**Hand-over after visit: six-rotor crop-spraying drone**

The customer makes farm equipment and sells from a catalogue to smallholders and spraying contractors. Their fields are too small, steep or wet for a tractor. They want an electric six-rotor drone that one person can bring, fill and fly. They plan 200 a year.

What it must do:
- Carry 10 L (10 kg) of liquid and spray it at 3 bar, emptying the tank in 5 minutes or less. The swath should be at least 3 m.
- Fly for at least 8 minutes from a full tank.
- Run on 44.4 V, because the dealers stock chargers for that.
- Weigh at most 16 kg with batteries and propellers and an empty tank.
- Fold by hand, without tools. Folded and with the propellers off, it must fit a van space of 1.0 × 1.0 m, 0.65 m high.
- Stand folded on a 10° slope without its arms swinging.
- Land at 1 m/s with a full tank. Apart from the landing gear, keep everything 60 mm clear of the ground, for stubble.
- Live with dust and drifting crop chemicals. It is wiped down, not jet-washed.
- Let the pilot tell front from rear at a glance.

What it must fit:
- The customer's own 23-inch fixed-pitch propellers: four M3 screws on a 16 mm circle, 4 mm centre hole.
- The dealers' compass-setting gauge, which stands upright at the front while the drone is on the ground. It has a round-ended tongue 8.8 × 3 mm, 5 mm long.

Money: the works cost, batteries included and propellers excluded, should stay under €3,500. The customer won't pay for expensive tooling at this volume. Dealers will do repairs with hand tools, so an arm or a motor must be replaceable without scrapping its neighbours.

## Design

**What 26 kg in the air demands**

1. **Thrust.** The limit of 16 kg plus 10 kg of liquid gives 26 kg, or 26 × 9.81 / 6 = 42.5 N a rotor. I expect hover near 4,500 rpm. Thrust grows with speed squared, so 6,000 rpm gives about 76 N, 1.8 times the weight. I size the structure for 80 N.

2. **Power.** A 23-inch disc has 0.268 m². Ideal hover power is 42.5^1.5 / √(2 × 1.225 × 0.268) = 342 W, or 526 W from the battery at 65 % efficiency overall. Six rotors draw about 71 A at 44.4 V. Using 80 % of 16 Ah gives 10.8 minutes.

3. **Motors.** Hover needs at most 526 W / 471 rad/s = 1.1 N m, and full speed about 2.0 N m. A direct-drive outrunner rated 1.2 N m, with a 2.5 N m peak, covers both, if a bench run with the customer's propeller confirms that speed. A gearbox would add mass and a part to seal. Wound stator, magnet ring and shielded 688 bearings are bought; base, bell, ring and shaft are turned. Lift passes from the shaft's end screw and washer into the lower bearing, whose outer ring bears on a shoulder.

**Arms that fold above the ground**

4. **Wheelbase.** Rotors stand 700 mm from the centre and from each other, so 584 mm propellers clear by 116 mm.

5. **Fold direction.** Folding down fails: from hinge to the outermost spray fitting is 425 mm, and the arm's axis is only 412 mm high. So each outer arm swings 118.5° sideways about a vertical pivot. The price is an order of folding, because each motor parks in front of the next hinge.

6. **Latch.** The hinge carries 80 N × 0.339 m = 27 N m. Over the 27 mm from the flange's top edge to the lower hook, that is 1.0 kN, shared by latch and pivot. A screwed collar could be left half tight. I use a sprung cross pin that drops behind two hooks with a 6° wedge. It meets the wedge 2 mm before its slot ends, and so takes up wear. From there, a finger push of 3.5 mm is meant to free it.

7. **Parking friction.** A pivot nut set to 1,200 N presses the joint on a fibre washer, which alone gives 1,200 × 0.2 × 3.3 mm = 0.8 N m. On 10°, an arm of about 0.8 kg at 0.3 m needs 0.4 N m.

8. **Tubes.** Arms are 30 × 27 mm. At the root clamp's mouth, 80 N × 484 mm / 912 mm³ = 42 MPa. Carbon would be about three times as stiff, but the cost limit decides for filament-wound glass. At 25 GPa the tip rises about 9 mm at full thrust. The flight controller must be tuned for that.

**A body that dealers can open**

9. **Two plates.** Six milled clamps sit between plates 40 mm apart. This depth turns an arm's moment into pull and push in the plates. A moulded shell would need a costly tool. Phenolic laminate, 2 mm above and 2.5 mm below, is routed; carbon again loses on cost. The walls stand in slots.

10. **Heading.** The two front arms have red clamps and hinges; on the other four these are black. The canopy is vacuum-formed red ASA.

11. **Front gauge.** A slotted block on the front wall holds the compass gauge just beyond the top plate's edge.

**Liquid low, batteries between**

12. **Stack.** The tank hangs under a tray, and the packs slide in from the rear between tray and body. Packs on the roof would raise the centre of mass and crowd the satellite receiver.

13. **Tank.** Rotational moulding in HDPE needs only a cheap mould; blow moulding would not repay its tool. The inside holds about 6.1 L above the knee, 3.7 L below it and 0.4 L in the sump. The floor's faces fall at 15° and 21° to the outlet. The drain tap sits low in the floor, in a rubber grommet, because no hand could reach a nut inside.

14. **Spraying.** Four 0.6 L/min nozzles take 2.4 L/min at 3 bar, so 10 L lasts 4.2 minutes. They hang beyond the motors of the black arms, at 379 and 758 mm each side of the centreline, where the downwash carries the spray. The pump sits beside the sump, and its underside is 75 mm up. At full flow the 5.5 mm hose loses 0.083 bar a metre, so 0.04 bar over the 0.43 m to the first tee, and about 0.05 bar up to the nozzles. With fittings and drip stops I allow 0.3 bar. A pump rated for just 2.4 L/min at 3 bar would have nothing left for this or for wear, so I take one that gives 3 L/min at 3.5 bar.

15. **Supply.** Six motors can peak at 6 × 45 = 270 A. One pack's plug would carry it all; two 8 Ah packs in parallel put 135 A on each 150 A plug, if they share evenly. Each arm has its own 60 A fuse. The plugs are the main switch.

16. **Cables and hoses.** Power and signal run inside the arm, with a coil that gives the fold its slack. Hoses run outside and hang in a loop at the hinge, so a leak stays out of the body.

17. **Landing gear.** Four 20 × 18 mm glass tubes lean 21°. At 4 g each foot takes 255 N; times 119 mm of offset, over 270 mm³, that is 112 MPa at the clamp. Stopping from 1 m/s within 4 g takes 17 mm of travel at an even force, and about 50 mm against a plain spring. The foam on the skids is only 7 mm thick and the legs are stiff, so a hard landing can exceed 4 g.

**Making 200 a year**

- Plates and walls: routed from laminate sheet, all holes in one clamping.
- Tubes: sawn; arm tubes reamed in a jig, so that the locating screws set hinge and motor square.
- Clamps, hinges, motor boxes: milled from 6061-T6, anodised.
- Pack rails: laser-cut and bent once.
- Caps: injection moulded in PP, with a shallow thread that strips off the core, so the tool stays simple.
- Bought: packs, controllers, pump, nozzles, stators, magnets, bearings, radio, screws.

**Putting it together**

1. Fit outlet, drain tap, pump and suction hose to the tank; add the tray with its rails, then the leg clamps.
2. Add braces, legs, skids and foam.
3. Build the bottom plate with root clamps, spacers and power board; screw it to the legs.
4. Push in the inner tubes, then slide on their hinge halves with the latches.
5. Build motors and outer arms; join them at the pivots.
6. Pull the harnesses through, plug them in and close the motor boxes.
7. Add deck, avionics, walls and top plate.
8. Tie on the hoses, strap in the packs, fit the canopy.

For service, one pivot screw, the harness and the hose free an outer arm. The strainer unscrews by hand, but from a full tank crop chemical would run over that hand. So the tap in the tank's floor empties it first, through a 10 mm hose, which the parts list still lacks; on the outlet, a clogged strainer would starve the tap. About 0.14 L stays in the sump, and calls for gloves and a basin.

**Check against the brief**

- 10 L: met at nominal sizes, but only just. Of about 10.2 L below the ceiling, 0.3 L stays air, trapped above the horns' mouths; the horns themselves add 0.2 L. The moulding's scatter could use up that margin, so the first tanks must be measured, and the mould deepened if they fall short.
- 3 bar: met on ratings. The nozzles' 3 bar and 0.3 bar of losses ask 2.4 L/min at 3.3 bar of a pump that gives 3 L/min at 3.5 bar. The losses in fittings and drip stops are an allowance, so the pressure is to be measured at the nozzles.
- 5 minutes: met on ratings, 4.2 minutes at full pressure.
- 3 m swath: to be tested.
- 8 minutes: 10.8 calculated; to be tested.
- 44.4 V: met, 12 cells × 3.7 V.
- 16 kg: to be tested. The budget is 13.6 kg plus propellers, but the built weight may come nearer 15 kg, and the new feet and pack switches add to that.
- Folding by hand: no tool is needed, in the right order. The push that frees a pin wedged tight by flight has yet to be measured. Taking the propellers off needs a hex key.
- Folded size: met as drawn, about 905 × 820 × 563 mm in a space of 1,000 × 1,000 × 650 mm; the height must be checked again with the new feet at full length.
- One person: to be tried. Some 15 kg, 905 mm wide when folded, has to be lifted and filled alone.
- 10° slope: met by calculation, 0.8 N m of friction against 0.4 N m, if the pivot nuts are set properly.
- 1 m/s landing: not met by the sum above; to be drop-tested once changed. The load may pass 4 g, and the leg clamps carry tank and packs by friction, which must be worked out too. The skids need feet that give 17 mm at an even force, or 50 mm on springs (the van leaves 87 mm of height).
- 60 mm ground clearance: met as drawn, 75 mm under the pump, or 72 mm once the foam yields and the skids' end plugs touch. The drain tap ends higher, 117 mm up.
- Dust and chemicals: to be tested. The motors are open and rely on varnish and drainage.
- Heading at a glance: to be tested in the field.
- Propellers and gauge: met. The hub has four M3 threads on a 16 mm circle and a 4 mm pilot, to be turned slightly under size; the gauge's 8.8 × 3 × 5 mm tongue enters a slot of 9 × 3.2 × 6 mm. The propellers need screws longer than the M3 × 8 fitted, by the thickness of their hub.
- €3,500: not costed; every part needs a price at 200 a year before release. Glass tube, laminate and cheap moulds serve it.
- Repair by dealers: met; arms and motors unscrew singly.

Other weak spots: the packs must be charged alike before they are plugged in. Otherwise the fuller one can set the other alight, so each needs a switch on the power board that closes only when both voltages match; its heat at 135 A has to be worked out. The model below has neither these switches nor the skids' new feet yet, and can't be released without them. The power board has yet to be tried at 270 A. The tray can sag onto the tank under the packs' weight, so it needs a rib unless the sag proves less than the 1.35 mm left under the rail screws' heads.

design.py (build123d, millimetres) builds the pieces and their assembly, and ends with product, the parts list, where each made piece names the folder of its shop programs. Its other words: bodies: what moves as one, the first standing still; joins: how the copies of a body hold; joints: a tree, each at 0 in the pose drawn; stops: copies that meet at the end of a range; springs: their two ends; cables: drawn only; order: each copy with the way it comes from, and how far; show: about six seconds of the product at work; carries: the load of its use; yearly: how many are made in a year; spec: the ratings, loads, sizes and flows of such a product; drives: what moves each axis; tools: tool points with their payload; balances: it walks, flies, swims or balances. Part 1 of 4:

FILE: design.py
"""Six-rotor crop sprayer, 10 L, with side-folding arms."""

import functools
import math

from build123d import *


# ---------------------------------------------------------------- layout
ARMS = 6
ARM_Z = 412  # arm axes above the floor
HINGE_R = 361  # centre to the faces of an open hinge
MOTOR_R = 700  # half the wheelbase
FOLD = 118.5  # outer arms, clockwise from open
FOLD_ASIDE = (22, 6, 2)  # how far the next arms swing out to let one open
NOZZLE_ARMS = 4  # the black arms; the two red ones mark the heading

# ---------------------------------------------------------------- tubes and screws
ARM_TUBE_D, ARM_TUBE_BORE = 30, 27
LEG_TUBE_D, LEG_TUBE_BORE = 20, 18
TUBE_PLAY, LEAD_IN = 0.1, 0.5
PITCH = {3: 0.5, 4: 0.7, 5: 0.8}
M3_PLATE, M3_CLEAR, M5_CLEAR = 3.2, 3.4, 5.5
M3_DEEP = 7.5  # blind threads
SLIT, SLIT_SAW_D, SLIT_PAST = 1.2, 40, 2  # the saw passes this far into the bore
LOCATE_D, LOCATE_L, LOCATE_HOLE = 2.5, 4, 2.53  # screws that stand in a tube's reamed hole, flush with its bore: 0.06 degrees of roll each way

# ---------------------------------------------------------------- body
PLATE_FLAT, PLATE_CORNER, PLATE_ROUND = 176, 191, 20
GAP, TOP_T, BOTTOM_T, SHEET_T = 40, 2, 2.5, 2
HATCH_FLAT = 70  # access opening under the canopy
WALL_R, WALL_L = 165, 136
TAB_L, TAB_PITCH, TAB_PLAY = 18, 86, 0.2
WALL_SCREW_Z, WALL_CABLE, WALL_CABLE_Z = 9, 5, 2.5
REAR_CABLE_D = 12
SPACER_D, SPACER_R, CANOPY_SCREW_R = 7, 85, 124
SPACER_AT = [(SPACER_R, 30 + 60 * k) for k in range(ARMS)]
CANOPY_AT = [(CANOPY_SCREW_R, a) for a in (30, 150, 210, 330)]
LEAD_SLOT, LEAD_SLOT_R, LEAD_SLOT_AT = (34, 30), 8, (40, -112)  # battery leads
LEAD_D, LEAD_WAY, SADDLE, SADDLE_PITCH, SADDLE_Y = 6, (0, -1, -0.7), (24, 10, 9), 13, -140
PUMP_LEAD_D, PUMP_LEAD_AT = 7.5, (112, -24)  # its grommet grips the lead
BUSH_T, BUSH_LIP, BUSH_GRIP = 1.5, 2, 0.2  # rubber liners of the cable openings
ROOT_R, ROOT_L, ROOT_W, ROOT_MOUTH, ROOT_SHOULDER = 167, 48, 45, 49, 3
ROOT_SCREWS = [(x, y) for x in (-19, 0, 19) for y in (-18.5, 18.5)]
ROOT_WINDOW, ROOT_WINDOW_R = (28, 24), 4.5
ROOT_EAR_X, ROOT_PINCH_X, ROOT_LOCATE_X, ROOT_SLIT_X = 40, (37, 43), 35, 42
CANOPY_BASE, CANOPY_SHOULDER, CANOPY_CROWN, CANOPY_PANEL = 116.5, 111, 66, 56  # centre to flats
CANOPY_SHOULDER_Z, CANOPY_H, CANOPY_DIP = 56, 77, 1.5
CANOPY_T, CANOPY_ROUND, FLANGE_R, FLANGE_FLAT = 1.6, 5, 135, 120
BRACKET, BRACKET_SLOT, BRACKET_SLOT_Y, BRACKET_SLOT_DEEP = (29, 18, 20), (9, 3.2), 12.5, 6
TONGUE_W, TONGUE_Y, TONGUE_SCREWS = 44, (128, 245), [(x, y) for x in (-15, 15) for y in (134, 145)]
RADAR_FRAME, RADAR_FRAME_Y, RADAR_WINDOW, RADAR_WINDOW_X = (71, 64, 3), 215, (8, 38), 28
RADAR_FRAME_SCREWS = [(x, y) for x in (-18, 18) for y in (-12, 25)]
RADAR_SCREWS = [(x, y) for x in (-30, 30) for y in (-25, 25)]
RADAR_NOTCH = (42, 15)
MAST_AT, MAST_D, MAST_L, MAST_FOOT_H, MAST_SUNK = (6, 191), 5, 75, 52, 10
MAST_PIVOT_Z, MAST_PIVOT_D, MAST_TONGUE, MAST_FOLD = 31, 3, (4, 8), 90  # it lies down to the rear
SOCKET_AT, SOCKET_D = (-10, 191), 8
GPS_D, GPS_H = 52, 13

# ---------------------------------------------------------------- electronics
BOARD_FLAT, BOARD_T, BOARD_POST_H = 66, 1.6, 6
BOARD_HOLES = [(x, y) for x in (-38, 38) for y in (-22, 22)]
LEAD_PADS = [(x, -16) for x in (-24, -8, 8, 24)]  # A plus, A minus, B plus, B minus
PUMP_SOCKET_AT, CONTROL_SOCKET_AT = (55, -31), (55, 31)
ARM_PLUG, ARM_PLUG_R, PLUG_PIN_R, PLUG_PITCH, PLUG_PIN_D, LEAD_PAD_D = (30, 16, 8), 69, 56, 7.2, 2.7, 4.4  # XT60 sockets, 8 AWG leads
DECK, DECK_POST_D, DECK_POST_H = (90, 104), 6, 25
PAD_T = 3
CONTROLLER, RADIO, RADIO_Y = (62, 44, 18), (44, 24, 13), 38
PACK, PACK_GAP = (77, 193, 66), 1
STRAP_W, STRAP_T, BUCKLE = 20, 1.2, (32, 8, 26)
RAIL_L, RAIL_H, RAIL_FOOT, RAIL_T, RAIL_ROUND, RAIL_PLAY = 120, 36, 18, 1.5, 4, 0.3
RAIL_SLOT, RAIL_SLOT_AT, RAIL_SCREWS = (4, 22, 1), (50, 20), [(x, 11) for x in (-35, 35)]
PACK_PAD, PACK_PAD_Y = (90, 30, 5), 60
LEAD_PLUG_D, LEAD_PLUG_L = 11, 46
BRAID_D, BRAID_Z, SIGNAL_D, SIGNAL_Z, COIL_TURNS = 8, -5, 2.5, 5, 3.75  # an arm's harness, and its service coil in the outer tube

# ---------------------------------------------------------------- fold hinge
SLEEVE_D, WAIST_D, BAND, WAIST = 35, 34, 9, 6
EAR_W, EAR_H, EAR_OUT, EAR_SCREW = 12, 12, 25, 21.3
FLANGE_T, FLANGE_H, FLANGE_OUT, FLANGE_ROUND = 8, 36, 31, 3
INNER_SLEEVE, OUTER_SLEEVE, OUTER_SHOULDER, CABLE_BORE = 38, 36, 6, 24
HINGE_LOCATE, HINGE_SLIT = 25, 29
PIVOT, PIVOT_D, PIVOT_L, PIVOT_THREAD = (4, -24), 4, 35, 7
PIVOT_SLEEVE_BORE, PIVOT_SLEEVE_D, PIVOT_SLEEVE_L, CONE_WASHER_T = 5.5, 5.45, 9, 0.6
KNUCKLE_R, KNUCKLE_H, FORK_DEEP, WASHER_T, FORK_PLAY = 5, 18, 5.5, 0.8, 0.3
KNUCKLE_BACK = [(1, -31.5), (-5, -28), (-FLANGE_T, -22)]
FORK_Y, FORK_Z = PIVOT[1] + FORK_DEEP, (-KNUCKLE_H / 2 - WASHER_T, KNUCKLE_H / 2 + WASHER_T + FORK_PLAY)
LINER_T, LINER_L = 1.5, FLANGE_T  # rubber in the cable way of each half
LATCH_X, LATCH_Y, LATCH_PUSH, LATCH_PIN_D, LATCH_PLAY = -4, 21, 5.5, 3, 0.1  # the pin's slot is open above and below
LATCH_SEAT = 2  # the pin meets the hook's wedge this far before its slot ends, which takes up play and wear
PLUNGER_D, PLUNGER_L, PLUNGER_PIN, BUTTON_D, BUTTON_T = 5, 24, 3, 7.5, 3
HOOK_Y, HOOK_Z, HOOK_L, HOOK_THROAT_R = (17.4, 29), (4.5, 13.5), 12, 2.1  # round throat
HOOK_LIP, HOOK_BACK, HOOK_WEDGE = 1.2, (8, 3), 6  # the wedge's angle locks itself
HOOK_WINDOW_Y, HOOK_WINDOW_Z, POCKET_R = (16.8, 30), (3.8, 14.2), 1.6
SPRING_D, SPRING_WIRE, SPRING_COILS, SPRING_FREE = 6.8, 0.6, 5, 15
SPRING_L = LATCH_Y - PLUNGER_PIN + PLUNGER_L - FLANGE_OUT

# ---------------------------------------------------------------- motor box
BOX_X, BOX_W, BOX_H, BOX_WALL, BOX_BACK, BOX_ROUND = (-47, 43), 48, 35, 2.5, 5, 5
BOX_SCREWS = [(x, y) for x in (-42.5, 38.5) for y in (-19.5, 19.5)]
BOX_BOSS, BOX_POCKET_R = 8.5, 3.2
BOX_MOUTH, BOX_SEAT, BOX_LOCATE_X, BOX_SLIT_X = -75, -44, -61, -68
BOX_LUG_Z, BOX_PINCH_X = -25.5, (-70, -61)
BOX_COLLAR_L, BOX_COLLAR_W, BOX_WINDOW_X, BOX_WINDOW_OFF, BOX_WINDOW_R = 4, 38, (-71, -50), 8, 4.5
VENT_W, VENT_Z, VENT_SAW_D, VENT_OFF, VENT_SIDE_X, VENT_END_Y = 2, (-6, 0, 6), 25, 9, (-22, 18), 6
BUMPER_AT, BUMPER_D, BUMPER_H, BUMPER_STEM = (-18, -BOX_W / 2, -12), 10, 9.5, 4  # the folded arm rests by it on the next hinge
ESC, ESC_AT, ESC_SCREW_PITCH = (62, 25, 14), (3, -6.5), 46
SUPPLY_PLUG, SUPPLY_PLUG_AT, PHASE_PLUG, PHASE_PLUG_X = (24, 20, 8), (18, -2), (30, 14, 11), -3  # from the controller's middle
DRAIN_D, DRAIN_AT = 5, (26, 13)
NOZZLE_X, NOZZLE_PLATE_END, NOZZLE_SCREW_Y = 58, 68, 19
NOZZLE_INLET_Z, NOZZLE_INLET_Y, NOZZLE_STOP_Z, NOZZLE_CAP_Z = -28, 30, -41, -68
NOZZLE_D, NOZZLE_THREAD, DRIP_STOP_X, DRIP_STOP_D, DRIP_STOP_THREAD = 16, 12, 15, 12, 8

# ---------------------------------------------------------------- motor, from its mounting face up
MOTOR_D, MOTOR_BOLTS, PROP_BOLTS = 69, 32, 16
BASE_D, BASE_T, BASE_STEP_D, BASE_H = 60, 5, 26, 27
BASE_WINDOW_R, BASE_WINDOW_W, BASE_WINDOW_ARC = 23.5, 7, 44
STATOR_D, STATOR_BORE, STATOR_Z, STATOR_H, SLOTS, POLES, COIL_END = 62, 22, 9, 15, 24, 28, 2.3
BEARING_BORE, BEARING_D, BEARING_W, BEARING_RACE, BEARING_WAIST = 8, 16, 5, 10.6, 14  # 688
BEARING_Z, BEARING_SEAT = (2, BASE_H - BEARING_W), BEARING_D - 0.01  # the lower ring is pressed in and takes the lift
FLOAT_SEAT, WAVE_WASHER = BEARING_D + 0.01, (15.8, 12.5, 1)  # the upper ring slides, on a wave washer
RACE_SPACER_D, RACE_SPACER_BORE, RACE_SPACER_L = 10, 8.2, BEARING_Z[1] - BEARING_Z[0] - BEARING_W
RING_BORE, RING_Z, AIR_GAP, GLUE = 65.6, (6, 26), 0.3, 0.03
RING_SEAT, RING_SEAT_DEEP = 66.4, 2  # the ring's counterbore for the bell's spigot
BELL_SPIGOT, BELL_BORE, BELL_CEILING = 1.8, 64.2, 27.5
BELL_SHOULDER, BELL_TOP, HUB_D, HUB_Z = (29.5, 30.3), 31, 28, 34
BELL_VENTS, BELL_VENT_R, BELL_VENT_W, BELL_VENT_ARC = 12, 30.4, 3, 17
SHAFT_HEAD_D, SHAFT_HEAD_T, PILOT_D, PILOT_H, SHAFT_PRESS, SHAFT_THREAD = 10, 1.5, 4, 5, 0.03, 10
SHAFT_D, SHAFT_END = BEARING_BORE - 0.01, BEARING_Z[0] + 1.5  # it slides in, and ends short so that its screw clamps the inner rings
END_CAP_D, END_CAP_BORE, END_CAP_T, END_CAP_PILOT = 10.4, 4.2, 2, 0.8
DISC_T, DISC_DISH_D, DISC_DISH, DISC_BEVEL = 4.5, 22.5, 2.5, 1.3
PLATE_SHAFT_HOLE, PHASE_HOLE, PHASE_HOLE_R = 12, (8, 16), 3.5
PHASE_D, PHASE_PITCH, PHASE_BEND = 3.5, 3.8, 10.5  # 14 AWG silicone leads, side by side

# ---------------------------------------------------------------- landing gear
SKID_X, SKID_Z, SKID_L, LEG_Y, LEG_LEAN = 281, 17, 460, 60, 21
FOAM_D, FOAM_L, FOAM_GRIP = 34, 125, 0.5
SKID_PLUG_D, SKID_PLUG_T, SKID_PLUG_L, SKID_PLUG_GLUE = 28, 3, 12, 0.2
CUP_D, CUP_L = 24, 30  # the sockets at both ends of a leg
TEE_R, TEE_W, TEE_SEAT = 12.5, 25, 12
SMALL_EAR_OUT, SMALL_EAR_SCREW = 21, 16.8
LEG_BOLT = 17  # leg's end to its cross bolt
WEDGE_X, WEDGE_W, WEDGE_SEAT, WEDGE_END = (-22, 14.5), 28, 14, 9
WEDGE_SCREWS = [(x, y) for x in (-17, 4) for y in (-10, 10)]
CLAMP_Z, CLAMP_R, CLAMP_FOOT, CLAMP_FOOT_T, CLAMP_SCREW_X, CLAMP_FILLET, BRACE_AT = 327, 13, (-56, -9), 5, -48, 3.2, (-27, 4)
TRAY_X, TRAY_Y, TRAY_NOSE = 146, (-100, 125), (130, 44)
TRAY_SLOT, TRAY_SLOT_X, TRAY_SLOT_Y = (44, 10), (-40, 40), (-80, -58, -10, 10, 58, 80)

# ---------------------------------------------------------------- tank and spray gear
TANK_W, TANK_D, TANK_CORNER, TANK_ROUND, TANK_WALL = 300, 276, 40, 15, 3
TANK_KNEE_Z, TANK_FLOOR_Z, TANK_FLOOR, TANK_FLOOR_CORNER = 230, 165, (176, 236), 20
SUMP_Z, SUMP_W, FLOOR_ROUND = 140, 48, 8  # the floor falls 15 degrees or more to the middle
SPOUT_D, SPOUT_PITCH, SPOUT_Z, SPOUT_THREAD = 36, 3, 123, 10  # the drain neck under the sump
SPOUT_CREST, SPOUT_BORE = SPOUT_D - 0.6, 28  # under size by the moulding's scatter
SPOUT_GROOVE_DEEP, SPOUT_GROOVE_W, SPOUT_TURNS = 1.6, (0.8, 2.7), 5  # its thread: widths at root and crest
TAP_X, TAP_HOLE = 60, 15  # the drain tap leaves room for the hand that turns the outlet's nut
HORN_D, HORN_Y, HORN_Z, HORN_X, HORN_BEND, HORN_BLEND, NECK_TOP = 50, -98, 283, 196, 31, 5, 329
NECK_PITCH, GASKET_BORE, GASKET_GRIP, GASKET_SQUEEZE = 4, 38, 0.5, 0.25
CAP_WALL, CAP_H, CAP_RIBS, CAP_RIB_D, CAP_VENT, GASKET_T = 2.5, 18, 8, 2, 1.5, 1.5
BREATHER_D, BREATHER_SEAT, BREATHER_WALL = 6, 4, 1.5
CAP_BORE, CAP_DRAFT, CAP_BORE_DRAFT, CAP_ROUND = HORN_D + 0.3, 0.5, 0.25, 0.6
CAP_PLAY, RIDGE_H = 0.35, 1  # the crests of neck and cap follow the drafted bore at these distances
GROOVE_DEEP, GROOVE_W, GROOVE_START, GROOVE_TURNS = 1.2, (1, 2.4), 10.5, 3  # the neck's thread: widths at root and crest
RIDGE_DEEP, RIDGE_W, RIDGE_START, RIDGE_TURNS = 0.9, (0.8, 2.2), 30, 2  # the cap's thread, which starts at that angle
NUT, NUT_L, NUT_ANCHOR_T, NUT_PROUD = {4: (8, 13, 8), 5: (11, 18, 6)}, 14, 1.5, 3  # moulded-in nuts: body, anchor flange and its depth
STRAINER_D, STRAINER_H, OUTLET_D, OUTLET_T, OUTLET_NUT_D, OUTLET_NUT_BORE = 24, 40, 16, 3, 42, 28
HOSE_Z, HOSE_BEND, HOSE_END_Y, HOSE_NOSE_Y, BARB_L, HOSE_CLIP = 100, 20, (-10, -66), -100, 14, (0.6, 6)
SUCTION_D, SUCTION_BORE, HOSE_D, HOSE_BORE, HOSE_SUNK, HOSE_GRIP = 12, 8, 8, 5.5, 12, 0.2
PUMP_X, PUMP_FEET = -51, [(x, y) for x in (32, -32) for y in (-42, 42)]
PUMP_SEAT_Z, PUMP_SPACER, PUMP_PLUG_X, PUMP_PLUG = 140, (8, 4.3, 20), 12, (10, 20)
PUMP_HEAD_Y, PUMP_MOTOR_Y, PUMP_FOOT_T, PUMP_OUT = (-60, -12), 88, 5, (-36, -28, 0)
TEE_D, TEE_ARM, TEE_LUG_Z, TEE_LUG_T = 14, 19, 11.5, 3
ARM_TEE_AT = (100, 100)  # under the belly, so that no liquid enters the body
TIE_W, TIE_T, HOSE_DROP, ROOT_TIE_X, BOX_TIE_X = 5, 1, 22, 57, -100
HINGE_TIE, HINGE_LOOP = 64, (20, -10, -42)  # each side of the pivot: the hose hangs slack between the ties, under the pivot's nut
FEED_TEE_AT, TRAY_TONGUE = (-92, 158), (26, 60)  # under the tray and beside the packs, which slide out at the rear
FEED_HOSE_BEND = 30


# ---------------------------------------------------------------- worked out from the sizes above
def polar(r, angle):
    return r * math.cos(math.radians(angle)), r * math.sin(math.radians(angle))


def both(half):
    return -half, half


LEAN = math.radians(LEG_LEAN)
BELLY_Z = ARM_Z - GAP / 2 - BOTTOM_T
LEG_SPAN = (BELLY_Z - SKID_Z) / math.cos(LEAN)
LEG_TOP_X = SKID_X - LEG_SPAN * math.sin(LEAN)
LEG_L = LEG_SPAN - WEDGE_SEAT - TEE_SEAT
CLAMP_X = SKID_X - (CLAMP_Z - SKID_Z) * math.tan(LEAN)
TRAY_Z = CLAMP_Z + CLAMP_FOOT[1]
TANK_TOP_Z = TRAY_Z - BOTTOM_T - NUT_PROUD
TANK_SCREWS = [(s * (CLAMP_X + CLAMP_SCREW_X), y) for s in (1, -1) for y in (-LEG_Y, LEG_Y)]
PUMP_SCREWS = [(PUMP_X + x, y) for x, y in PUMP_FEET]
PUMP_NUTS = [(PUMP_X + x, y, PUMP_SEAT_Z + PUMP_SPACER[2] * (x < 0)) for x, y in PUMP_FEET]
OUTLET_Z = SPOUT_Z - GASKET_T + GASKET_SQUEEZE
LEG_SCREWS = [(s * (LEG_TOP_X + x), leg + y) for s in (1, -1) for leg in (-LEG_Y, LEG_Y) for x, y in WEDGE_SCREWS]
FEED_TEE_Z = TRAY_Z - BOTTOM_T - TEE_D / 2 - 0.5
FEED_SCREW = (FEED_TEE_AT[0], FEED_TEE_AT[1] - TEE_LUG_Z)
SADDLE_AT = [(x, SADDLE_Y) for x in both(LEAD_SLOT_AT[0])]
TEE_SCREWS = [(side * (ARM_TEE_AT[0] - TEE_LUG_Z), ARM_TEE_AT[1]) for side in (1, -1)]
INNER_TUBE_R = ROOT_R - ROOT_L / 2 + ROOT_SHOULDER
INNER_TUBE_L = HINGE_R - FLANGE_T - INNER_TUBE_R
OUTER_TUBE_L = MOTOR_R + BOX_SEAT - HINGE_R - OUTER_SHOULDER
INNER_TUBE_HOLES = (ROOT_R + ROOT_LOCATE_X - INNER_TUBE_R, HINGE_R - HINGE_LOCATE - INNER_TUBE_R)
OUTER_TUBE_HOLES = (HINGE_LOCATE - OUTER_SHOULDER, OUTER_TUBE_L + BOX_LOCATE_X - BOX_SEAT)
ARM_BORE, LEG_BORE = ARM_TUBE_D + TUBE_PLAY, LEG_TUBE_D + TUBE_PLAY
ARM_SAW_Y, LEG_SAW_X = (ARM_TUBE_D + SLIT_SAW_D) / 2 - SLIT_PAST, (LEG_TUBE_D + SLIT_SAW_D) / 2 - SLIT_PAST
BRACE_L = 2 * (LEG_Y + CLAMP_R)
PACKS_X = PACK[0] + PACK_GAP / 2
RAIL_X = PACKS_X + PACK_PAD[2] + RAIL_PLAY
CAP_Z = NECK_TOP + GASKET_T - GASKET_SQUEEZE
BOARD_Z = ARM_Z - GAP / 2 + BOARD_POST_H
DECK_Z = BOARD_Z + BOARD_T + DECK_POST_H

X, Y, Z = Vector(1, 0, 0), Vector(0, 1, 0), Vector(0, 0, 1)
UP = (Align.CENTER, Align.CENTER, Align.MIN)
DOWN = (Align.CENTER, Align.CENTER, Align.MAX)


# ---------------------------------------------------------------- features that many pieces share
def rod(at, along, d, length, mode=Mode.ADD):
    with Locations(Plane(at, z_dir=along)):
        Cylinder(d / 2, length, align=UP, mode=mode)


def hole(at, along, d, depth):
    rod(at, along, d, depth, Mode.SUBTRACT)


def tapped(at, along, d=3, depth=M3_DEEP):
    """A blind thread, with its tap drill three pitches deeper."""
    hole(at, along, d, depth)
    hole(at, along, d - PITCH[d], depth + 3 * PITCH[d])


def block(xs, ys, zs, mode=Mode.ADD):
    with Locations((min(xs), min(ys), min(zs))):
        Box(*(max(v) - min(v) for v in (xs, ys, zs)), align=Align.MIN, mode=mode)


def pinch(at, along):
    """Clearance in the ear under the screw's head, thread in the ear beyond the slit."""
    hole(at, along, 3, EAR_H)
    hole(at, along, M3_CLEAR, EAR_H / 2)


def locating(at, along):
    """Thread of the screw that keeps a tube from turning or pulling out."""
    hole(at, along, LOCATE_D, LOCATE_L)


def saw_cut(plane, a, b, d=SLIT_SAW_D, width=SLIT):
    """What a slitting saw takes while its centre goes from a to b in that plane."""
    middle = (Vector(a) + Vector(b)) / 2
    with BuildSketch(plane) as path:
        with Locations(middle):
            SlotCenterToCenter((Vector(b) - Vector(a)).length, d, rotation=math.degrees(math.atan2(b[1] - a[1], b[0] - a[0])))
    extrude(path.sketch, amount=width / 2, both=True, mode=Mode.SUBTRACT)


def turned(profile, mode=Mode.ADD):
    """Revolves (radius, z) points about Z."""
    with BuildSketch(Plane.XZ) as section:
        Polygon(*profile, align=None)
    revolve(section.sketch, Axis.Z, mode=mode)


def leaning(x, z):
    """A level and upright offset, in the frame of a leg."""
    return x * math.cos(LEAN) + z * math.sin(LEAN), z * math.cos(LEAN) - x * math.sin(LEAN)


def tube(d, bore, length, holes=(), hole_d=M3_PLATE):
    with BuildPart() as part:
        Cylinder(d / 2, length, align=UP)
        Cylinder(bore / 2, length, align=UP, mode=Mode.SUBTRACT)
        for z, side, through in holes:
            hole(side * d / 2 + Z * z, -side, hole_d, d if through else d / 2)
    return part.part


def drilled(points, d=M3_PLATE):
    with Locations(*points):
        Circle(d / 2, mode=Mode.SUBTRACT)


# ---------------------------------------------------------------- body
def body_outline():
    """What both body plates share: outline, root clamp screws, wall slots and spacer screws."""
    with BuildSketch() as outline:
        RegularPolygon(PLATE_FLAT, ARMS, major_radius=False)
        RegularPolygon(PLATE_CORNER, ARMS, major_radius=False, rotation=30, mode=Mode.INTERSECT)
        fillet(outline.vertices(), PLATE_ROUND)
        with PolarLocations(ROOT_R, ARMS):
            drilled(ROOT_SCREWS)
        with PolarLocations(WALL_R, ARMS, start_angle=30):
            with GridLocations(0, TAB_PITCH, 1, 2):
                SlotCenterToCenter(TAB_L, SHEET_T + TAB_PLAY, rotation=90, mode=Mode.SUBTRACT)
        drilled([polar(*p) for p in SPACER_AT + CANOPY_AT])
    return outline.sketch


def make_top_plate():
    with BuildPart() as part:
        with BuildSketch() as plate:
            add(body_outline())
            drilled(TONGUE_SCREWS)
            RegularPolygon(HATCH_FLAT, ARMS, major_radius=False, mode=Mode.SUBTRACT)
            fillet(plate.vertices().filter_by(lambda v: HATCH_FLAT < Vector(v).length < SPACER_R - M3_PLATE), 10)
        extrude(amount=TOP_T)
    return part.part


def make_bottom_plate():
    with BuildPart() as part:
        with BuildSketch():
            add(body_outline())
            drilled(LEG_SCREWS + BOARD_HOLES + SADDLE_AT + TEE_SCREWS)
            drilled([PUMP_LEAD_AT], PUMP_LEAD_D)
            with Locations(*[(x, LEAD_SLOT_AT[1]) for x in both(LEAD_SLOT_AT[0])]):
                RectangleRounded(*LEAD_SLOT, LEAD_SLOT_R, mode=Mode.SUBTRACT)
        extrude(amount=BOTTOM_T)
    return part.part


def wall_outline():
    """A side wall with two tabs on each edge, and a relief beside each tab."""
    relief = SHEET_T + TAB_PLAY
    with BuildSketch() as outline:
        Rectangle(WALL_L, GAP)
        with Locations(*[(x, (TOP_T - BOTTOM_T) / 2) for x in both(TAB_PITCH / 2)]):
            Rectangle(TAB_L, GAP + TOP_T + BOTTOM_T)
        drilled([(x + dx, y) for x in both(TAB_PITCH / 2) for dx in both((TAB_L + relief) / 2) for y in both(GAP / 2)], relief)
    return outline.sketch


def make_side_wall():
    with BuildPart() as part:
        extrude(wall_outline(), amount=SHEET_T)
    return part.part


def make_fitting_wall():
    with BuildPart() as part:
        with BuildSketch():
            add(wall_outline())
            drilled([(0, WALL_SCREW_Z)])
            drilled([(0, WALL_CABLE_Z)], WALL_CABLE)
        extrude(amount=SHEET_T)
    return part.part


def make_rear_wall():
    with BuildPart() as part:
        with BuildSketch():
            add(wall_outline())
            with Locations((0, GAP / 2)):
                RectangleRounded(TONGUE_W + 4, 2 * (SHEET_T + TAB_PLAY), 1.5, mode=Mode.SUBTRACT)
            drilled([(0, 0)], REAR_CABLE_D)
        extrude(amount=SHEET_T)
    return part.part


def post(d, length):
    with BuildPart() as part:
        Cylinder(d / 2, length, align=UP)
        chamfer(part.edges().filter_by(GeomType.CIRCLE), 0.3)
        tapped((0, 0, 0), Z)
        tapped((0, 0, length), -Z)
    return part.part


def make_spacer():
    return post(SPACER_D, GAP)


def make_deck_post():
    return post(DECK_POST_D, DECK_POST_H)


def make_root_clamp():
    """A cage between the plates, with a pinched sleeve for the 30 mm tube. X runs out along the arm."""
    end = ROOT_L / 2
    with BuildPart() as part:
        Box(ROOT_L, ROOT_W, GAP)
        rod((end, 0, 0), X, SLEEVE_D, ROOT_MOUTH - end)
        block((ROOT_EAR_X - EAR_W / 2, ROOT_EAR_X + EAR_W / 2), (0, EAR_OUT), both(EAR_H / 2))
        for plane in (Plane.XY, Plane.XZ):
            with BuildSketch(plane):
                RectangleRounded(*ROOT_WINDOW, ROOT_WINDOW_R)
            extrude(amount=ROOT_W, both=True, mode=Mode.SUBTRACT)
        hole((ROOT_MOUTH, 0, 0), -X, ARM_BORE, ROOT_MOUTH + end - ROOT_SHOULDER)
        hole((0, 0, 0), -X, ARM_TUBE_BORE, end)
        lead_in(ROOT_MOUTH, -1, ARM_BORE)
        for x, y in ROOT_SCREWS:
            for way in (-1, 1):
                if x:
                    tapped((x, y, way * GAP / 2), -way * Z)
                else:
                    hole((x, y, way * GAP / 2), -way * Z, 3, GAP / 2)
        saw_cut(Plane.XY, (ROOT_SLIT_X, ARM_SAW_Y), (ROOT_MOUTH + SLIT_SAW_D, ARM_SAW_Y))
        for x in ROOT_PINCH_X:
            pinch((x, EAR_SCREW, EAR_H / 2), -Z)
        locating((ROOT_LOCATE_X, 0, SLEEVE_D / 2), -Z)
    return part.part


def lead_in(mouth, way, d, axis=X):
    """The chamfer at the mouth of a bore, for a tube or for the harness."""
    with Locations(Plane(axis * mouth, z_dir=axis * way)):
        Cone(d / 2 + LEAD_IN, d / 2, LEAD_IN, align=UP, mode=Mode.SUBTRACT)


@functools.cache
def canopy_form(inset):
    """The faceted dome, with every face moved inward by inset."""
    steep = (CANOPY_BASE - CANOPY_SHOULDER) / CANOPY_SHOULDER_Z
    shallow = (CANOPY_SHOULDER - CANOPY_CROWN) / (CANOPY_H - CANOPY_SHOULDER_Z)
    base = CANOPY_BASE - inset * math.hypot(1, steep)
    roof = CANOPY_SHOULDER + shallow * CANOPY_SHOULDER_Z - inset * math.hypot(1, shallow)
    knee, top = (roof - base) / (shallow - steep), CANOPY_H - inset
    with BuildPart() as part:
        for z, flat in ((0, base), (knee, base - steep * knee), (top, roof - shallow * top)):
            with BuildSketch(Plane.XY.offset(z)):
                RegularPolygon(flat, ARMS, major_radius=False)
        loft(ruled=True)
        fillet(part.edges().filter_by(lambda e: e.center().Z > 1), CANOPY_ROUND - inset)
        for z, flat in ((top - CANOPY_DIP, CANOPY_PANEL - 2 * CANOPY_DIP), (top + CANOPY_DIP, CANOPY_PANEL + 2 * CANOPY_DIP)):
            with BuildSketch(Plane.XY.offset(z)):
                RegularPolygon(flat + inset / 4, ARMS, major_radius=False)
        loft(ruled=True, mode=Mode.SUBTRACT)
    return part.part


def make_canopy():
    with BuildPart() as part:
        with BuildSketch():
            Circle(FLANGE_R)
            Rectangle(2 * FLANGE_R, 2 * FLANGE_FLAT, mode=Mode.INTERSECT)
        extrude(amount=CANOPY_T)
        add(canopy_form(0))
        add(canopy_form(CANOPY_T), mode=Mode.SUBTRACT)
        for p in CANOPY_AT:
            hole((*polar(*p), 0), Z, M3_CLEAR, CANOPY_T)
    return part.part


def make_edge_bracket():
    """A slotted block on the front wall. Y runs out from the wall, and the top lies against the top plate."""
    with BuildPart() as part:
        block(both(BRACKET[0] / 2), (0, BRACKET[1]), (-BRACKET[2], 0))
        with BuildSketch():
            with Locations((0, BRACKET_SLOT_Y)):
                SlotOverall(*BRACKET_SLOT)
        extrude(amount=-BRACKET_SLOT_DEEP, mode=Mode.SUBTRACT)
        hole((0, 0, WALL_SCREW_Z - GAP / 2), Y, M3_CLEAR, BRACKET[1])
    return part.part


def make_receiver_tab():
    with BuildPart() as part:
        with BuildSketch():
            with Locations((0, sum(TONGUE_Y) / 2)):
                RectangleRounded(TONGUE_W, TONGUE_Y[1] - TONGUE_Y[0], 2)
            drilled(TONGUE_SCREWS + [MAST_AT] + [(x, RADAR_FRAME_Y + y) for x, y in RADAR_FRAME_SCREWS])
            drilled([SOCKET_AT], SOCKET_D + 0.2)
        extrude(amount=SHEET_T)
    return part.part


def make_radar_frame():
    width, length, thick = RADAR_FRAME
    with BuildPart() as part:
        with BuildSketch() as frame:
            Rectangle(width, length)
            chamfer(frame.vertices(), 3)
            with GridLocations(2 * RADAR_WINDOW_X, 0, 2, 1):
                RectangleRounded(*RADAR_WINDOW, 1.5, mode=Mode.SUBTRACT)
            with Locations((0, -length / 2)):
                RectangleRounded(RADAR_NOTCH[0], 2 * RADAR_NOTCH[1], 3, mode=Mode.SUBTRACT)
            drilled(RADAR_SCREWS, M3_CLEAR)
            drilled(RADAR_FRAME_SCREWS, 3)
        extrude(amount=thick)
    return part.part


def make_mast():
    with BuildPart() as part:
        Cylinder(MAST_D / 2, MAST_L, align=UP)
    return part.part


def make_power_board():
    with BuildPart() as part:
        with BuildSketch() as board:
            RegularPolygon(BOARD_FLAT, ARMS, major_radius=False, rotation=30)
            drilled(BOARD_HOLES)
            drilled(LEAD_PADS, LEAD_PAD_D)
            with PolarLocations(PLUG_PIN_R, ARMS):
                drilled([(0, y) for y in both(PLUG_PITCH / 2)], PLUG_PIN_D)
        extrude(amount=BOARD_T)
    return part.part


def make_deck():
    with BuildPart() as part:
        with BuildSketch():
            RectangleRounded(*DECK, 14)
            drilled(BOARD_HOLES)
        extrude(amount=SHEET_T)
    return part.part


def pad(size):
    with BuildPart() as part:
        with BuildSketch():
            RectangleRounded(size[0] - 4, size[1] - 4, 3)
        extrude(amount=PAD_T)
    return part.part


def make_controller_pad():
    return pad(CONTROLLER)


def make_radio_pad():
    return pad(RADIO)


# ---------------------------------------------------------------- arms
def make_inner_tube():
    return tube(ARM_TUBE_D, ARM_TUBE_BORE, INNER_TUBE_L, [(z, -X, False) for z in INNER_TUBE_HOLES], LOCATE_HOLE)


def make_outer_tube():
    return tube(ARM_TUBE_D, ARM_TUBE_BORE, OUTER_TUBE_L, [(OUTER_TUBE_HOLES[0], -X, False), (OUTER_TUBE_HOLES[1], Y, True)], LOCATE_HOLE)


def hinge_sleeve(way, length, seat):
    """The twice waisted sleeve of a hinge half for the 30 mm tube, with its pinch ear on the pivot side."""
    mouth = FLANGE_T + length
    rod((way * FLANGE_T, 0, 0), way * X, WAIST_D, length)
    rod((way * (FLANGE_T + WAIST), 0, 0), way * X, SLEEVE_D, length - BAND - 2 * WAIST)
    rod((way * mouth, 0, 0), -way * X, SLEEVE_D, BAND)
    block((way * mouth, way * (mouth - BAND)), (-EAR_OUT, 0), both(EAR_H / 2))
    hole((way * mouth, 0, 0), -way * X, ARM_BORE, mouth - seat)
    hole((0, 0, 0), way * X, CABLE_BORE, mouth)
    lead_in(0, way, CABLE_BORE)
    lead_in(way * mouth, -way, ARM_BORE)
    saw_cut(Plane.XY, (way * HINGE_SLIT, -ARM_SAW_Y), (way * (mouth + SLIT_SAW_D), -ARM_SAW_Y))
    pinch((way * (mouth - BAND / 2), -EAR_SCREW, -EAR_H / 2), Z)
    locating((way * HINGE_LOCATE, 0, SLEEVE_D / 2), -Z)


def flange_outline(pivot_side):
    with BuildSketch(Plane.YZ) as outline:
        with Locations(((FLANGE_OUT + pivot_side) / 2, 0)):
            Rectangle(FLANGE_OUT - pivot_side, FLANGE_H)
        fillet(outline.vertices().group_by(Axis.X)[-1], FLANGE_ROUND)
    return outline.sketch


def knuckle_outline():
    """Round where the fork sweeps it, and clear of the fork's floor when the arm is folded."""
    with BuildSketch() as outline:
        with BuildLine():
            top = Polyline((-FLANGE_T, FORK_Y), (0, FORK_Y), (0, PIVOT[1] + KNUCKLE_R), Vector(PIVOT) + Y * KNUCKLE_R)
            nose = CenterArc(PIVOT, KNUCKLE_R, 90, -FOLD)
            Polyline(nose @ 1, nose @ 1 + (nose % 1) * FLANGE_T / 2, *KNUCKLE_BACK, top @ 0)
        make_face()
    return outline.sketch


def make_inner_hinge():
    """X runs out along the arm from the flange's face. The latch pin's slot runs right through, so the pin is carried on both sides of each hook."""
    with BuildPart() as part:
        extrude(flange_outline(FORK_Y), amount=-FLANGE_T)
        extrude(knuckle_outline(), amount=KNUCKLE_H / 2, both=True)
        hinge_sleeve(-1, INNER_SLEEVE, FLANGE_T)
        hole((*PIVOT, -KNUCKLE_H / 2), Z, PIVOT_D, KNUCKLE_H)
        with BuildSketch(Plane.YZ):
            with Locations(*[(sum(HOOK_WINDOW_Y) / 2, z) for z in both(sum(HOOK_WINDOW_Z) / 2)]):
                RectangleRounded(HOOK_WINDOW_Y[1] - HOOK_WINDOW_Y[0], HOOK_WINDOW_Z[1] - HOOK_WINDOW_Z[0], POCKET_R)
        extrude(amount=-FLANGE_T, mode=Mode.SUBTRACT)
        with BuildSketch():
            with Locations((LATCH_X, LATCH_Y - LATCH_PUSH / 2)):
                SlotCenterToCenter(LATCH_PUSH - LATCH_PLAY, LATCH_PIN_D + LATCH_PLAY, rotation=90)
        extrude(amount=FLANGE_H / 2, both=True, mode=Mode.SUBTRACT)
        hole((LATCH_X, FLANGE_OUT, 0), -Y, PLUNGER_D, FLANGE_OUT - CABLE_BORE / 2 + 2)
    return part.part


def hook_outline():
    """Its ramp pushes the latch pin aside as the arm opens; the pin then springs against the wedge, and draws the flanges together."""
    throat, (low, high), wedge = LATCH_Y + LATCH_PIN_D / 2 + LATCH_PLAY, HOOK_Y, math.radians(HOOK_WEDGE)
    grip = [(LATCH_X - LATCH_PIN_D / 2 / math.cos(wedge) + (y - LATCH_Y + LATCH_SEAT) * math.tan(wedge), y) for y in (throat, low)]
    back = [(-HOOK_L, throat), (-HOOK_L, high - HOOK_BACK[1]), (HOOK_BACK[0] - HOOK_L, high), (1, high)]
    with BuildSketch() as outline:
        Polygon((1, throat - 3), (0, throat - 3), (0, throat), *grip, (grip[1][0] - HOOK_LIP, low), *back, align=None)
        fillet(outline.vertices().filter_by(lambda v: math.isclose(v.Y, throat) and v.X > -HOOK_L + 1), HOOK_THROAT_R)
    return outline.sketch


def make_outer_hinge():
    """The pivot screw's head bears on a sleeve that slides in the upper lug, so its nut clamps the knuckle to the lower one."""
    with BuildPart() as part:
        extrude(flange_outline(PIVOT[1]), amount=FLANGE_T)
        rod((*PIVOT, -FLANGE_H / 2), Z, FLANGE_T, FLANGE_H)
        block((0, FLANGE_T), (PIVOT[1] - FLANGE_T, FORK_Y), FORK_Z, Mode.SUBTRACT)
        for z in (HOOK_Z[0], -HOOK_Z[1]):
            extrude(Pos(0, 0, z) * hook_outline(), amount=HOOK_Z[1] - HOOK_Z[0], dir=Z)
        hinge_sleeve(1, OUTER_SLEEVE, OUTER_SHOULDER)
        hole((*PIVOT, 0), -Z, PIVOT_D, FLANGE_H / 2)
        hole((*PIVOT, 0), Z, PIVOT_SLEEVE_BORE, FLANGE_H / 2)
    return part.part


def make_pivot_sleeve():
    return tube(PIVOT_SLEEVE_D, PIVOT_D, PIVOT_SLEEVE_L)


PLUNGER_PROFILE = [(PLUNGER_D / 2 - 0.43, 0), (PLUNGER_D / 2 - 0.03, 0.4), (PLUNGER_D / 2 - 0.03, PLUNGER_L), (BUTTON_D / 2, PLUNGER_L), (BUTTON_D / 2, PLUNGER_L + BUTTON_T - 0.6), (BUTTON_D / 2 - 0.6, PLUNGER_L + BUTTON_T)]


def make_plunger():
    with BuildPart() as part:
        turned([(0, 0), *PLUNGER_PROFILE, (0, PLUNGER_L + BUTTON_T)])
        hole((0, -PLUNGER_D, PLUNGER_PIN), Y, LATCH_PIN_D - 0.02, 2 * PLUNGER_D)
    return part.part


def make_latch_spring():
    return tube(SPRING_D, SPRING_D - 2 * SPRING_WIRE, SPRING_L)


def box_outline(end=BOX_X[1]):
    with BuildSketch() as outline:
        with Locations(((BOX_X[0] + end) / 2, 0)):
            RectangleRounded(end - BOX_X[0], BOX_W, BOX_ROUND)
    return outline.sketch


def box_room():
    """The room for the speed controller, with a boss left in each corner."""
    near, far = BOX_X[0] + BOX_BACK, BOX_X[1] - BOX_WALL
    with BuildSketch() as room:
        with Locations(((near + far) / 2, 0)):
            Rectangle(far - near, BOX_W - 2 * BOX_WALL)
        with Locations(*[(x, y) for x in BOX_X for y in both(BOX_W / 2)]):
            Rectangle(2 * BOX_BOSS, 2 * BOX_BOSS, mode=Mode.SUBTRACT)
        offset(amount=-BOX_POCKET_R, kind=Kind.INTERSECTION)
        offset(amount=BOX_POCKET_R)
    return room.sketch


def sleeve_cuts(xs, off, radius):
    """From above: a cut into each side of the box's sleeve, that ends off from its axis."""
    with BuildSketch() as cuts:
        with Locations(*[(sum(xs) / 2, y) for y in both(off + BOX_W / 4)]):
            RectangleRounded(xs[1] - xs[0], BOX_W / 2, radius)
    return cuts.sketch


def make_motor_box():
    """Open above and below, with a collared octagonal sleeve for the 30 mm tube, which shows in two windows. The motor's axis is Z."""
    with BuildPart() as part:
        extrude(box_outline(), amount=BOX_H / 2, both=True)
        with BuildSketch(Plane.YZ.offset(BOX_MOUTH)):
            Rectangle(BOX_COLLAR_W, BOX_H)
            Rectangle(BOX_H, BOX_H, rotation=45, mode=Mode.INTERSECT)
            with Locations((0, BOX_LUG_Z / 2)):
                Rectangle(EAR_H, -BOX_LUG_Z)
        extrude(amount=BOX_X[0] - BOX_MOUTH)
        extrude(sleeve_cuts((BOX_MOUTH + BOX_COLLAR_L, BOX_X[0]), BOX_H / 2, BOX_POCKET_R), amount=BOX_H / 2, both=True, mode=Mode.SUBTRACT)
        extrude(Pos(0, 0, BOX_WINDOW_OFF) * sleeve_cuts(BOX_WINDOW_X, BOX_WINDOW_OFF, BOX_WINDOW_R), amount=BOX_H / 2, dir=Z, mode=Mode.SUBTRACT)
        extrude(box_room(), amount=BOX_H / 2, both=True, mode=Mode.SUBTRACT)
        hole((BOX_MOUTH, 0, 0), X, ARM_BORE, BOX_SEAT - BOX_MOUTH)
        hole((BOX_MOUTH, 0, 0), X, ARM_TUBE_BORE, -BOX_MOUTH)
        lead_in(BOX_MOUTH, 1, ARM_BORE)
        for x, y in BOX_SCREWS:
            for way in (-1, 1):
                tapped((x, y, way * BOX_H / 2), -way * Z)
        for z in VENT_Z:
            for a, b in VENT_PATHS:
                saw_cut(Plane.XY.offset(z), a, b, VENT_SAW_D, VENT_W)
        saw_cut(Plane.XZ, (BOX_SLIT_X, -ARM_SAW_Y), (BOX_MOUTH - SLIT_SAW_D, -ARM_SAW_Y))
        for x in BOX_PINCH_X:
            pinch((x, EAR_H / 2, -EAR_SCREW), -Y)
        for way in (-1, 1):
            locating((BOX_LOCATE_X, way * BOX_H / 2, 0), -way * Y)
        hole(BUMPER_AT, Y, BUMPER_STEM, BOX_WALL)
    return part.part


VENT_PATHS = [[(x, y) for x in VENT_SIDE_X] for y in both(BOX_W / 2 + VENT_OFF)] + [[(BOX_X[1] + VENT_OFF, y) for y in both(VENT_END_Y)]]
MOTOR_SCREWS = [polar(MOTOR_BOLTS / 2, 45 + 90 * k) for k in range(4)]
PROP_SCREWS = [polar(PROP_BOLTS / 2, 90 * k) for k in range(4)]
ESC_SCREWS = [(ESC_AT[0] + x, ESC_AT[1]) for x in both(ESC_SCREW_PITCH / 2)]
NOZZLE_SCREWS = [(NOZZLE_X, y) for y in both(NOZZLE_SCREW_Y)]


def make_motor_plate():
    with BuildPart() as part:
        with BuildSketch():
            add(box_outline())
            drilled(BOX_SCREWS + MOTOR_SCREWS)
            drilled([(0, 0)], PLATE_SHAFT_HOLE)
            with Locations((-BASE_WINDOW_R, 0)):
                RectangleRounded(*PHASE_HOLE, PHASE_HOLE_R, mode=Mode.SUBTRACT)
        extrude(amount=SHEET_T)
    return part.part


def make_box_cover():
    with BuildPart() as part:
        with BuildSketch():
            add(box_outline())
            drilled(BOX_SCREWS + ESC_SCREWS)
            drilled([DRAIN_AT], DRAIN_D)
        extrude(amount=SHEET_T)
    return part.part


def make_nozzle_plate():
    with BuildPart() as part:
        with BuildSketch():
            add(box_outline(NOZZLE_PLATE_END))
            drilled(BOX_SCREWS + ESC_SCREWS + NOZZLE_SCREWS)
            drilled([DRAIN_AT], DRAIN_D)
        extrude(amount=SHEET_T)
    return part.part


# ---------------------------------------------------------------- motor
def arc_slots(radius, width, arc, count):
    with BuildSketch() as slots:
        for k in range(count):
            SlotArc(Edge.make_circle(radius, start_angle=360 / count * k - arc / 2, end_angle=360 / count * k + arc / 2), width)
    return slots.sketch


BASE_OUTSIDE = [(BASE_D / 2 - 0.5, 0), (BASE_D / 2, 0.5), (BASE_D / 2, BASE_T), (BASE_STEP_D / 2, BASE_T), (BASE_STEP_D / 2, STATOR_Z), ((STATOR_BORE - GLUE) / 2, STATOR_Z), ((STATOR_BORE - GLUE) / 2, BASE_H - 0.5), ((STATOR_BORE - GLUE) / 2 - 0.5, BASE_H)]
BASE_UPPER_SEAT = [(FLOAT_SEAT / 2 + 0.3, BASE_H), (FLOAT_SEAT / 2, BASE_H - 0.3), (FLOAT_SEAT / 2, BEARING_Z[1] - WAVE_WASHER[2]), (BEARING_WAIST / 2, BEARING_Z[1] - WAVE_WASHER[2])]
BASE_LOWER_SEAT = [(BEARING_WAIST / 2, BEARING_Z[0] + BEARING_W), (BEARING_SEAT / 2, BEARING_Z[0] + BEARING_W), (BEARING_SEAT / 2, 0.5), (BEARING_SEAT / 2 + 0.5, 0)]


def make_motor_base():
    """Carries the stator outside and two 688 bearings inside. The windows drain it and pass the phase leads."""
    with BuildPart() as part:
        turned(BASE_OUTSIDE + BASE_UPPER_SEAT + BASE_LOWER_SEAT)
        extrude(arc_slots(BASE_WINDOW_R, BASE_WINDOW_W, BASE_WINDOW_ARC, 4), amount=BASE_T, dir=Z, mode=Mode.SUBTRACT)
        for p in MOTOR_SCREWS:
            hole((*p, 0), Z, 3, BASE_T)
    return part.part


BELL_SKIRT = [((RING_SEAT - GLUE) / 2, RING_Z[1] - BELL_SPIGOT), ((RING_SEAT - GLUE) / 2, RING_Z[1]), (MOTOR_D / 2, RING_Z[1]), (MOTOR_D / 2, RING_Z[1] + 0.8)]
BELL_CROWN = [BELL_SHOULDER, (HUB_D / 2, BELL_TOP), (HUB_D / 2, HUB_Z)]
BELL_HEAD_SEAT = [(SHAFT_HEAD_D / 2 + 0.1, HUB_Z), (SHAFT_HEAD_D / 2 + 0.1, HUB_Z - SHAFT_HEAD_T), (BEARING_BORE / 2, HUB_Z - SHAFT_HEAD_T)]
BELL_INSIDE = [(BEARING_BORE / 2, BELL_CEILING), (BELL_BORE / 2, BELL_CEILING), (BELL_BORE / 2, RING_Z[1] - BELL_SPIGOT)]

def make_motor_bell():
    """The hub is the seat for a 23 inch propeller: four M3 on a 16 circle."""
    with BuildPart() as part:
        turned(BELL_SKIRT + BELL_CROWN + BELL_HEAD_SEAT + BELL_INSIDE)
        extrude(arc_slots(BELL_VENT_R, BELL_VENT_W, BELL_VENT_ARC, BELL_VENTS), amount=HUB_Z, dir=Z, mode=Mode.SUBTRACT)
        for p in PROP_SCREWS:
            hole((*p, 0), Z, 3, HUB_Z)
    return part.part


RING_INSIDE = [(RING_SEAT / 2, RING_Z[1]), (RING_SEAT / 2, RING_Z[1] - RING_SEAT_DEEP), (RING_BORE / 2, RING_Z[1] - RING_SEAT_DEEP), (RING_BORE / 2, RING_Z[0])]


def make_flux_ring():
    with BuildPart() as part:
        turned([*RING_INSIDE, (MOTOR_D / 2, RING_Z[0]), (MOTOR_D / 2, RING_Z[1])])
    return part.part


SHAFT_SHANK = [(SHAFT_D / 2 - 0.3, SHAFT_END), (SHAFT_D / 2, SHAFT_END + 0.3), (SHAFT_D / 2, BELL_CEILING), ((BEARING_BORE + SHAFT_PRESS) / 2, BELL_CEILING + 0.5), ((BEARING_BORE + SHAFT_PRESS) / 2, HUB_Z - SHAFT_HEAD_T), (SHAFT_HEAD_D / 2, HUB_Z - SHAFT_HEAD_T)]
SHAFT_PILOT = [(SHAFT_HEAD_D / 2, HUB_Z), (PILOT_D / 2, HUB_Z), (PILOT_D / 2, HUB_Z + PILOT_H - 0.5), (PILOT_D / 2 - 0.5, HUB_Z + PILOT_H)]


def make_motor_shaft():
    """The end screw, set in threadlocker, clamps inner rings, spacer, shim and bell against its head. It carries thrust, but no torque."""
    with BuildPart() as part:
        turned([(0, SHAFT_END), *SHAFT_SHANK, *SHAFT_PILOT, (0, HUB_Z + PILOT_H)])
        tapped((0, 0, SHAFT_END), Z, 4, SHAFT_THREAD)
    return part.part


END_CAP_PROFILE = [(BEARING_BORE / 2 - 0.33, END_CAP_PILOT), (BEARING_BORE / 2 - 0.03, END_CAP_PILOT - 0.3), (BEARING_BORE / 2 - 0.03, 0), (END_CAP_D / 2, 0), (END_CAP_D / 2, -END_CAP_T)]


def make_shaft_washer():
    """The end cap that hands the propeller's lift to the lower 688 bearing. Its pilot stands in the inner ring, whose face is Z = 0."""
    with BuildPart() as part:
        turned([(END_CAP_BORE / 2, END_CAP_PILOT), *END_CAP_PROFILE, (END_CAP_BORE / 2, -END_CAP_T)])
    return part.part


def make_bearing_spacer():
    return tube(RACE_SPACER_D, RACE_SPACER_BORE, RACE_SPACER_L)


DISC_PROFILE = [(DISC_DISH_D / 2 + DISC_BEVEL, DISC_T), (DISC_DISH_D / 2, DISC_T - DISC_BEVEL), (DISC_DISH_D / 2, DISC_T - DISC_DISH)]


def make_propeller_disc():
    """For flight the propeller goes under it, on screws that are longer by the hub's thickness."""
    with BuildPart() as part:
        Cylinder(HUB_D / 2, DISC_T, align=UP)
        chamfer(part.edges().sort_by(Axis.Z)[-1], 0.4)
        turned([(0, DISC_T), *DISC_PROFILE, (0, DISC_T - DISC_DISH)], Mode.SUBTRACT)
        hole((0, 0, 0), Z, PILOT_D + 0.2, DISC_T)
        for p in PROP_SCREWS:
            hole((*p, 0), Z, M3_PLATE, DISC_T)
    return part.part


@functools.cache
def make_stator():
    with BuildPart() as part:
        with BuildSketch(Plane.XY.offset(STATOR_Z)):
            Circle(STATOR_D / 2)
            Circle(STATOR_D / 2 - 0.7, mode=Mode.SUBTRACT)
            with PolarLocations(STATOR_D / 2, SLOTS, start_angle=180 / SLOTS):
                Rectangle(3, 1.8, mode=Mode.SUBTRACT)
            with PolarLocations(25, SLOTS):
                Rectangle(11.2, 2.6)
            Circle(20)
            add(arc_slots(15.2, 3.6, 30, 6), mode=Mode.SUBTRACT)
            Circle(STATOR_BORE / 2, mode=Mode.SUBTRACT)
        extrude(amount=STATOR_H)
    return part.part


def make_winding():
    with BuildPart() as part:
        with BuildSketch(Plane.XY.offset(STATOR_Z - COIL_END)):
            with PolarLocations(0, SLOTS):
                Polygon((20.3, -2.3), (30, -3.3), (30, 3.3), (20.3, 2.3), align=None)
        extrude(amount=STATOR_H + 2 * COIL_END)
        turned([(r, STATOR_Z - z) for r, z in ((19, 0.3), (19, 1.8), (21, 1.8), (21, 0.3))])
        add(make_stator(), mode=Mode.SUBTRACT)
    return part.part


def make_magnet_ring():
    with BuildPart() as part:
        with BuildSketch(Plane.XY.offset(STATOR_Z)):
            Circle((RING_BORE - GLUE) / 2)
            Circle(STATOR_D / 2 + AIR_GAP, mode=Mode.SUBTRACT)
            with PolarLocations(STATOR_D / 2, POLES):
                Rectangle(2.6, 1, mode=Mode.SUBTRACT)
        extrude(amount=STATOR_H)
    return part.part


# ---------------------------------------------------------------- landing gear; in a leg's frame Z runs up the leg and X outboard
def make_leg():
    return tube(LEG_TUBE_D, LEG_TUBE_BORE, LEG_L, [(z, X, True) for z in (LEG_BOLT, LEG_L - LEG_BOLT)])


def make_skid():
    return tube(LEG_TUBE_D, LEG_TUBE_BORE, SKID_L)


def make_side_brace():
    return tube(LEG_TUBE_D, LEG_TUBE_BORE, BRACE_L, [(z, Y, False) for z in (CLAMP_R, BRACE_L - CLAMP_R)])


def make_skid_sleeve():
    return tube(FOAM_D, LEG_TUBE_D - FOAM_GRIP, FOAM_L)


SKID_PLUG_PROFILE = [(LEG_TUBE_BORE / 2 - 1, -SKID_PLUG_L), ((LEG_TUBE_BORE - SKID_PLUG_GLUE) / 2, 2 - SKID_PLUG_L), ((LEG_TUBE_BORE - SKID_PLUG_GLUE) / 2, 0), (SKID_PLUG_D / 2, 0), (SKID_PLUG_D / 2, SKID_PLUG_T - 1.5), (SKID_PLUG_D / 2 - 1.5, SKID_PLUG_T)]


def make_skid_plug():
    with BuildPart() as part:
        turned([(0, -SKID_PLUG_L), *SKID_PLUG_PROFILE, (0, SKID_PLUG_T)])
    return part.part


def leg_cup(seat, way):
    """Bore and cross bolt of a socket for the 20 mm tube."""
    hole((0, 0, seat), way * Z, LEG_BORE, CUP_L)
    lead_in(seat + way * CUP_L, -way, LEG_BORE, Z)
    hole((CUP_D / 2, 0, seat + way * LEG_BOLT), -X, M3_PLATE, CUP_D)


WEDGE_OUTLINE = [leaning(WEDGE_X[1], 0), leaning(WEDGE_X[0], 0), leaning(WEDGE_X[0], -WEDGE_END), (-leaning(WEDGE_X[1], 0)[0], -WEDGE_SEAT), (leaning(WEDGE_X[1], 0)[0], -WEDGE_SEAT)]


def make_leg_socket():
    with BuildPart() as part:
        with BuildSketch(Plane.XZ):
            Polygon(*WEDGE_OUTLINE, align=None)
        extrude(amount=WEDGE_W / 2, both=True)
        rod((0, 0, -WEDGE_SEAT), -Z, CUP_D, CUP_L)
        leg_cup(-WEDGE_SEAT, -1)
        for x, y in WEDGE_SCREWS:
            (u, w), (du, dw) = leaning(x, 0), leaning(0, -1)
            tapped((u, y, w), (du, 0, dw))
    return part.part


def tee_outline():
    with BuildSketch(Plane.XZ) as outline:
        Circle(TEE_R)
        Rectangle(2 * TEE_R, TEE_R + 0.5, align=(Align.CENTER, Align.MIN))
        Rectangle(SMALL_EAR_OUT, EAR_H, align=(Align.MAX, Align.CENTER))
    return outline.sketch


def make_skid_tee():
    with BuildPart() as part:
        extrude(tee_outline(), amount=TEE_W / 2, both=True)
        rod((0, 0, TEE_SEAT), Z, CUP_D, CUP_L)
        leg_cup(TEE_SEAT, 1)
        hole((0, -TEE_W / 2, 0), Y, LEG_BORE, TEE_W)
        for way in (-1, 1):
            lead_in(way * TEE_W / 2, -way, LEG_BORE, Y)
        saw_cut(Plane.XY, (-LEG_SAW_X, -SLIT_SAW_D), (-LEG_SAW_X, SLIT_SAW_D))
        pinch((-SMALL_EAR_SCREW, 0, EAR_H / 2), -Z)
    return part.part


def clamp_outline():
    """From the side: the collar round the leg, the boss for the side brace, and the foot that carries tray and tank."""
    (toe, sole), (brace_x, brace_z) = CLAMP_FOOT, BRACE_AT
    with BuildSketch(Plane.XZ) as outline:
        with Locations(((SMALL_EAR_OUT - CLAMP_R) / 2, 0)):
            Rectangle(SMALL_EAR_OUT + CLAMP_R, 2 * CLAMP_R)
        with Locations(leaning(*BRACE_AT)):
            Circle(CLAMP_R)
        Polygon(*(leaning(*p) for p in ((toe, sole), (0, sole), (0, brace_z), (brace_x, brace_z), (brace_x, sole + CLAMP_FOOT_T), (toe, sole + CLAMP_FOOT_T))), align=None)
        offset(amount=CLAMP_FILLET, kind=Kind.INTERSECTION)
        offset(amount=-CLAMP_FILLET)
    return outline.sketch
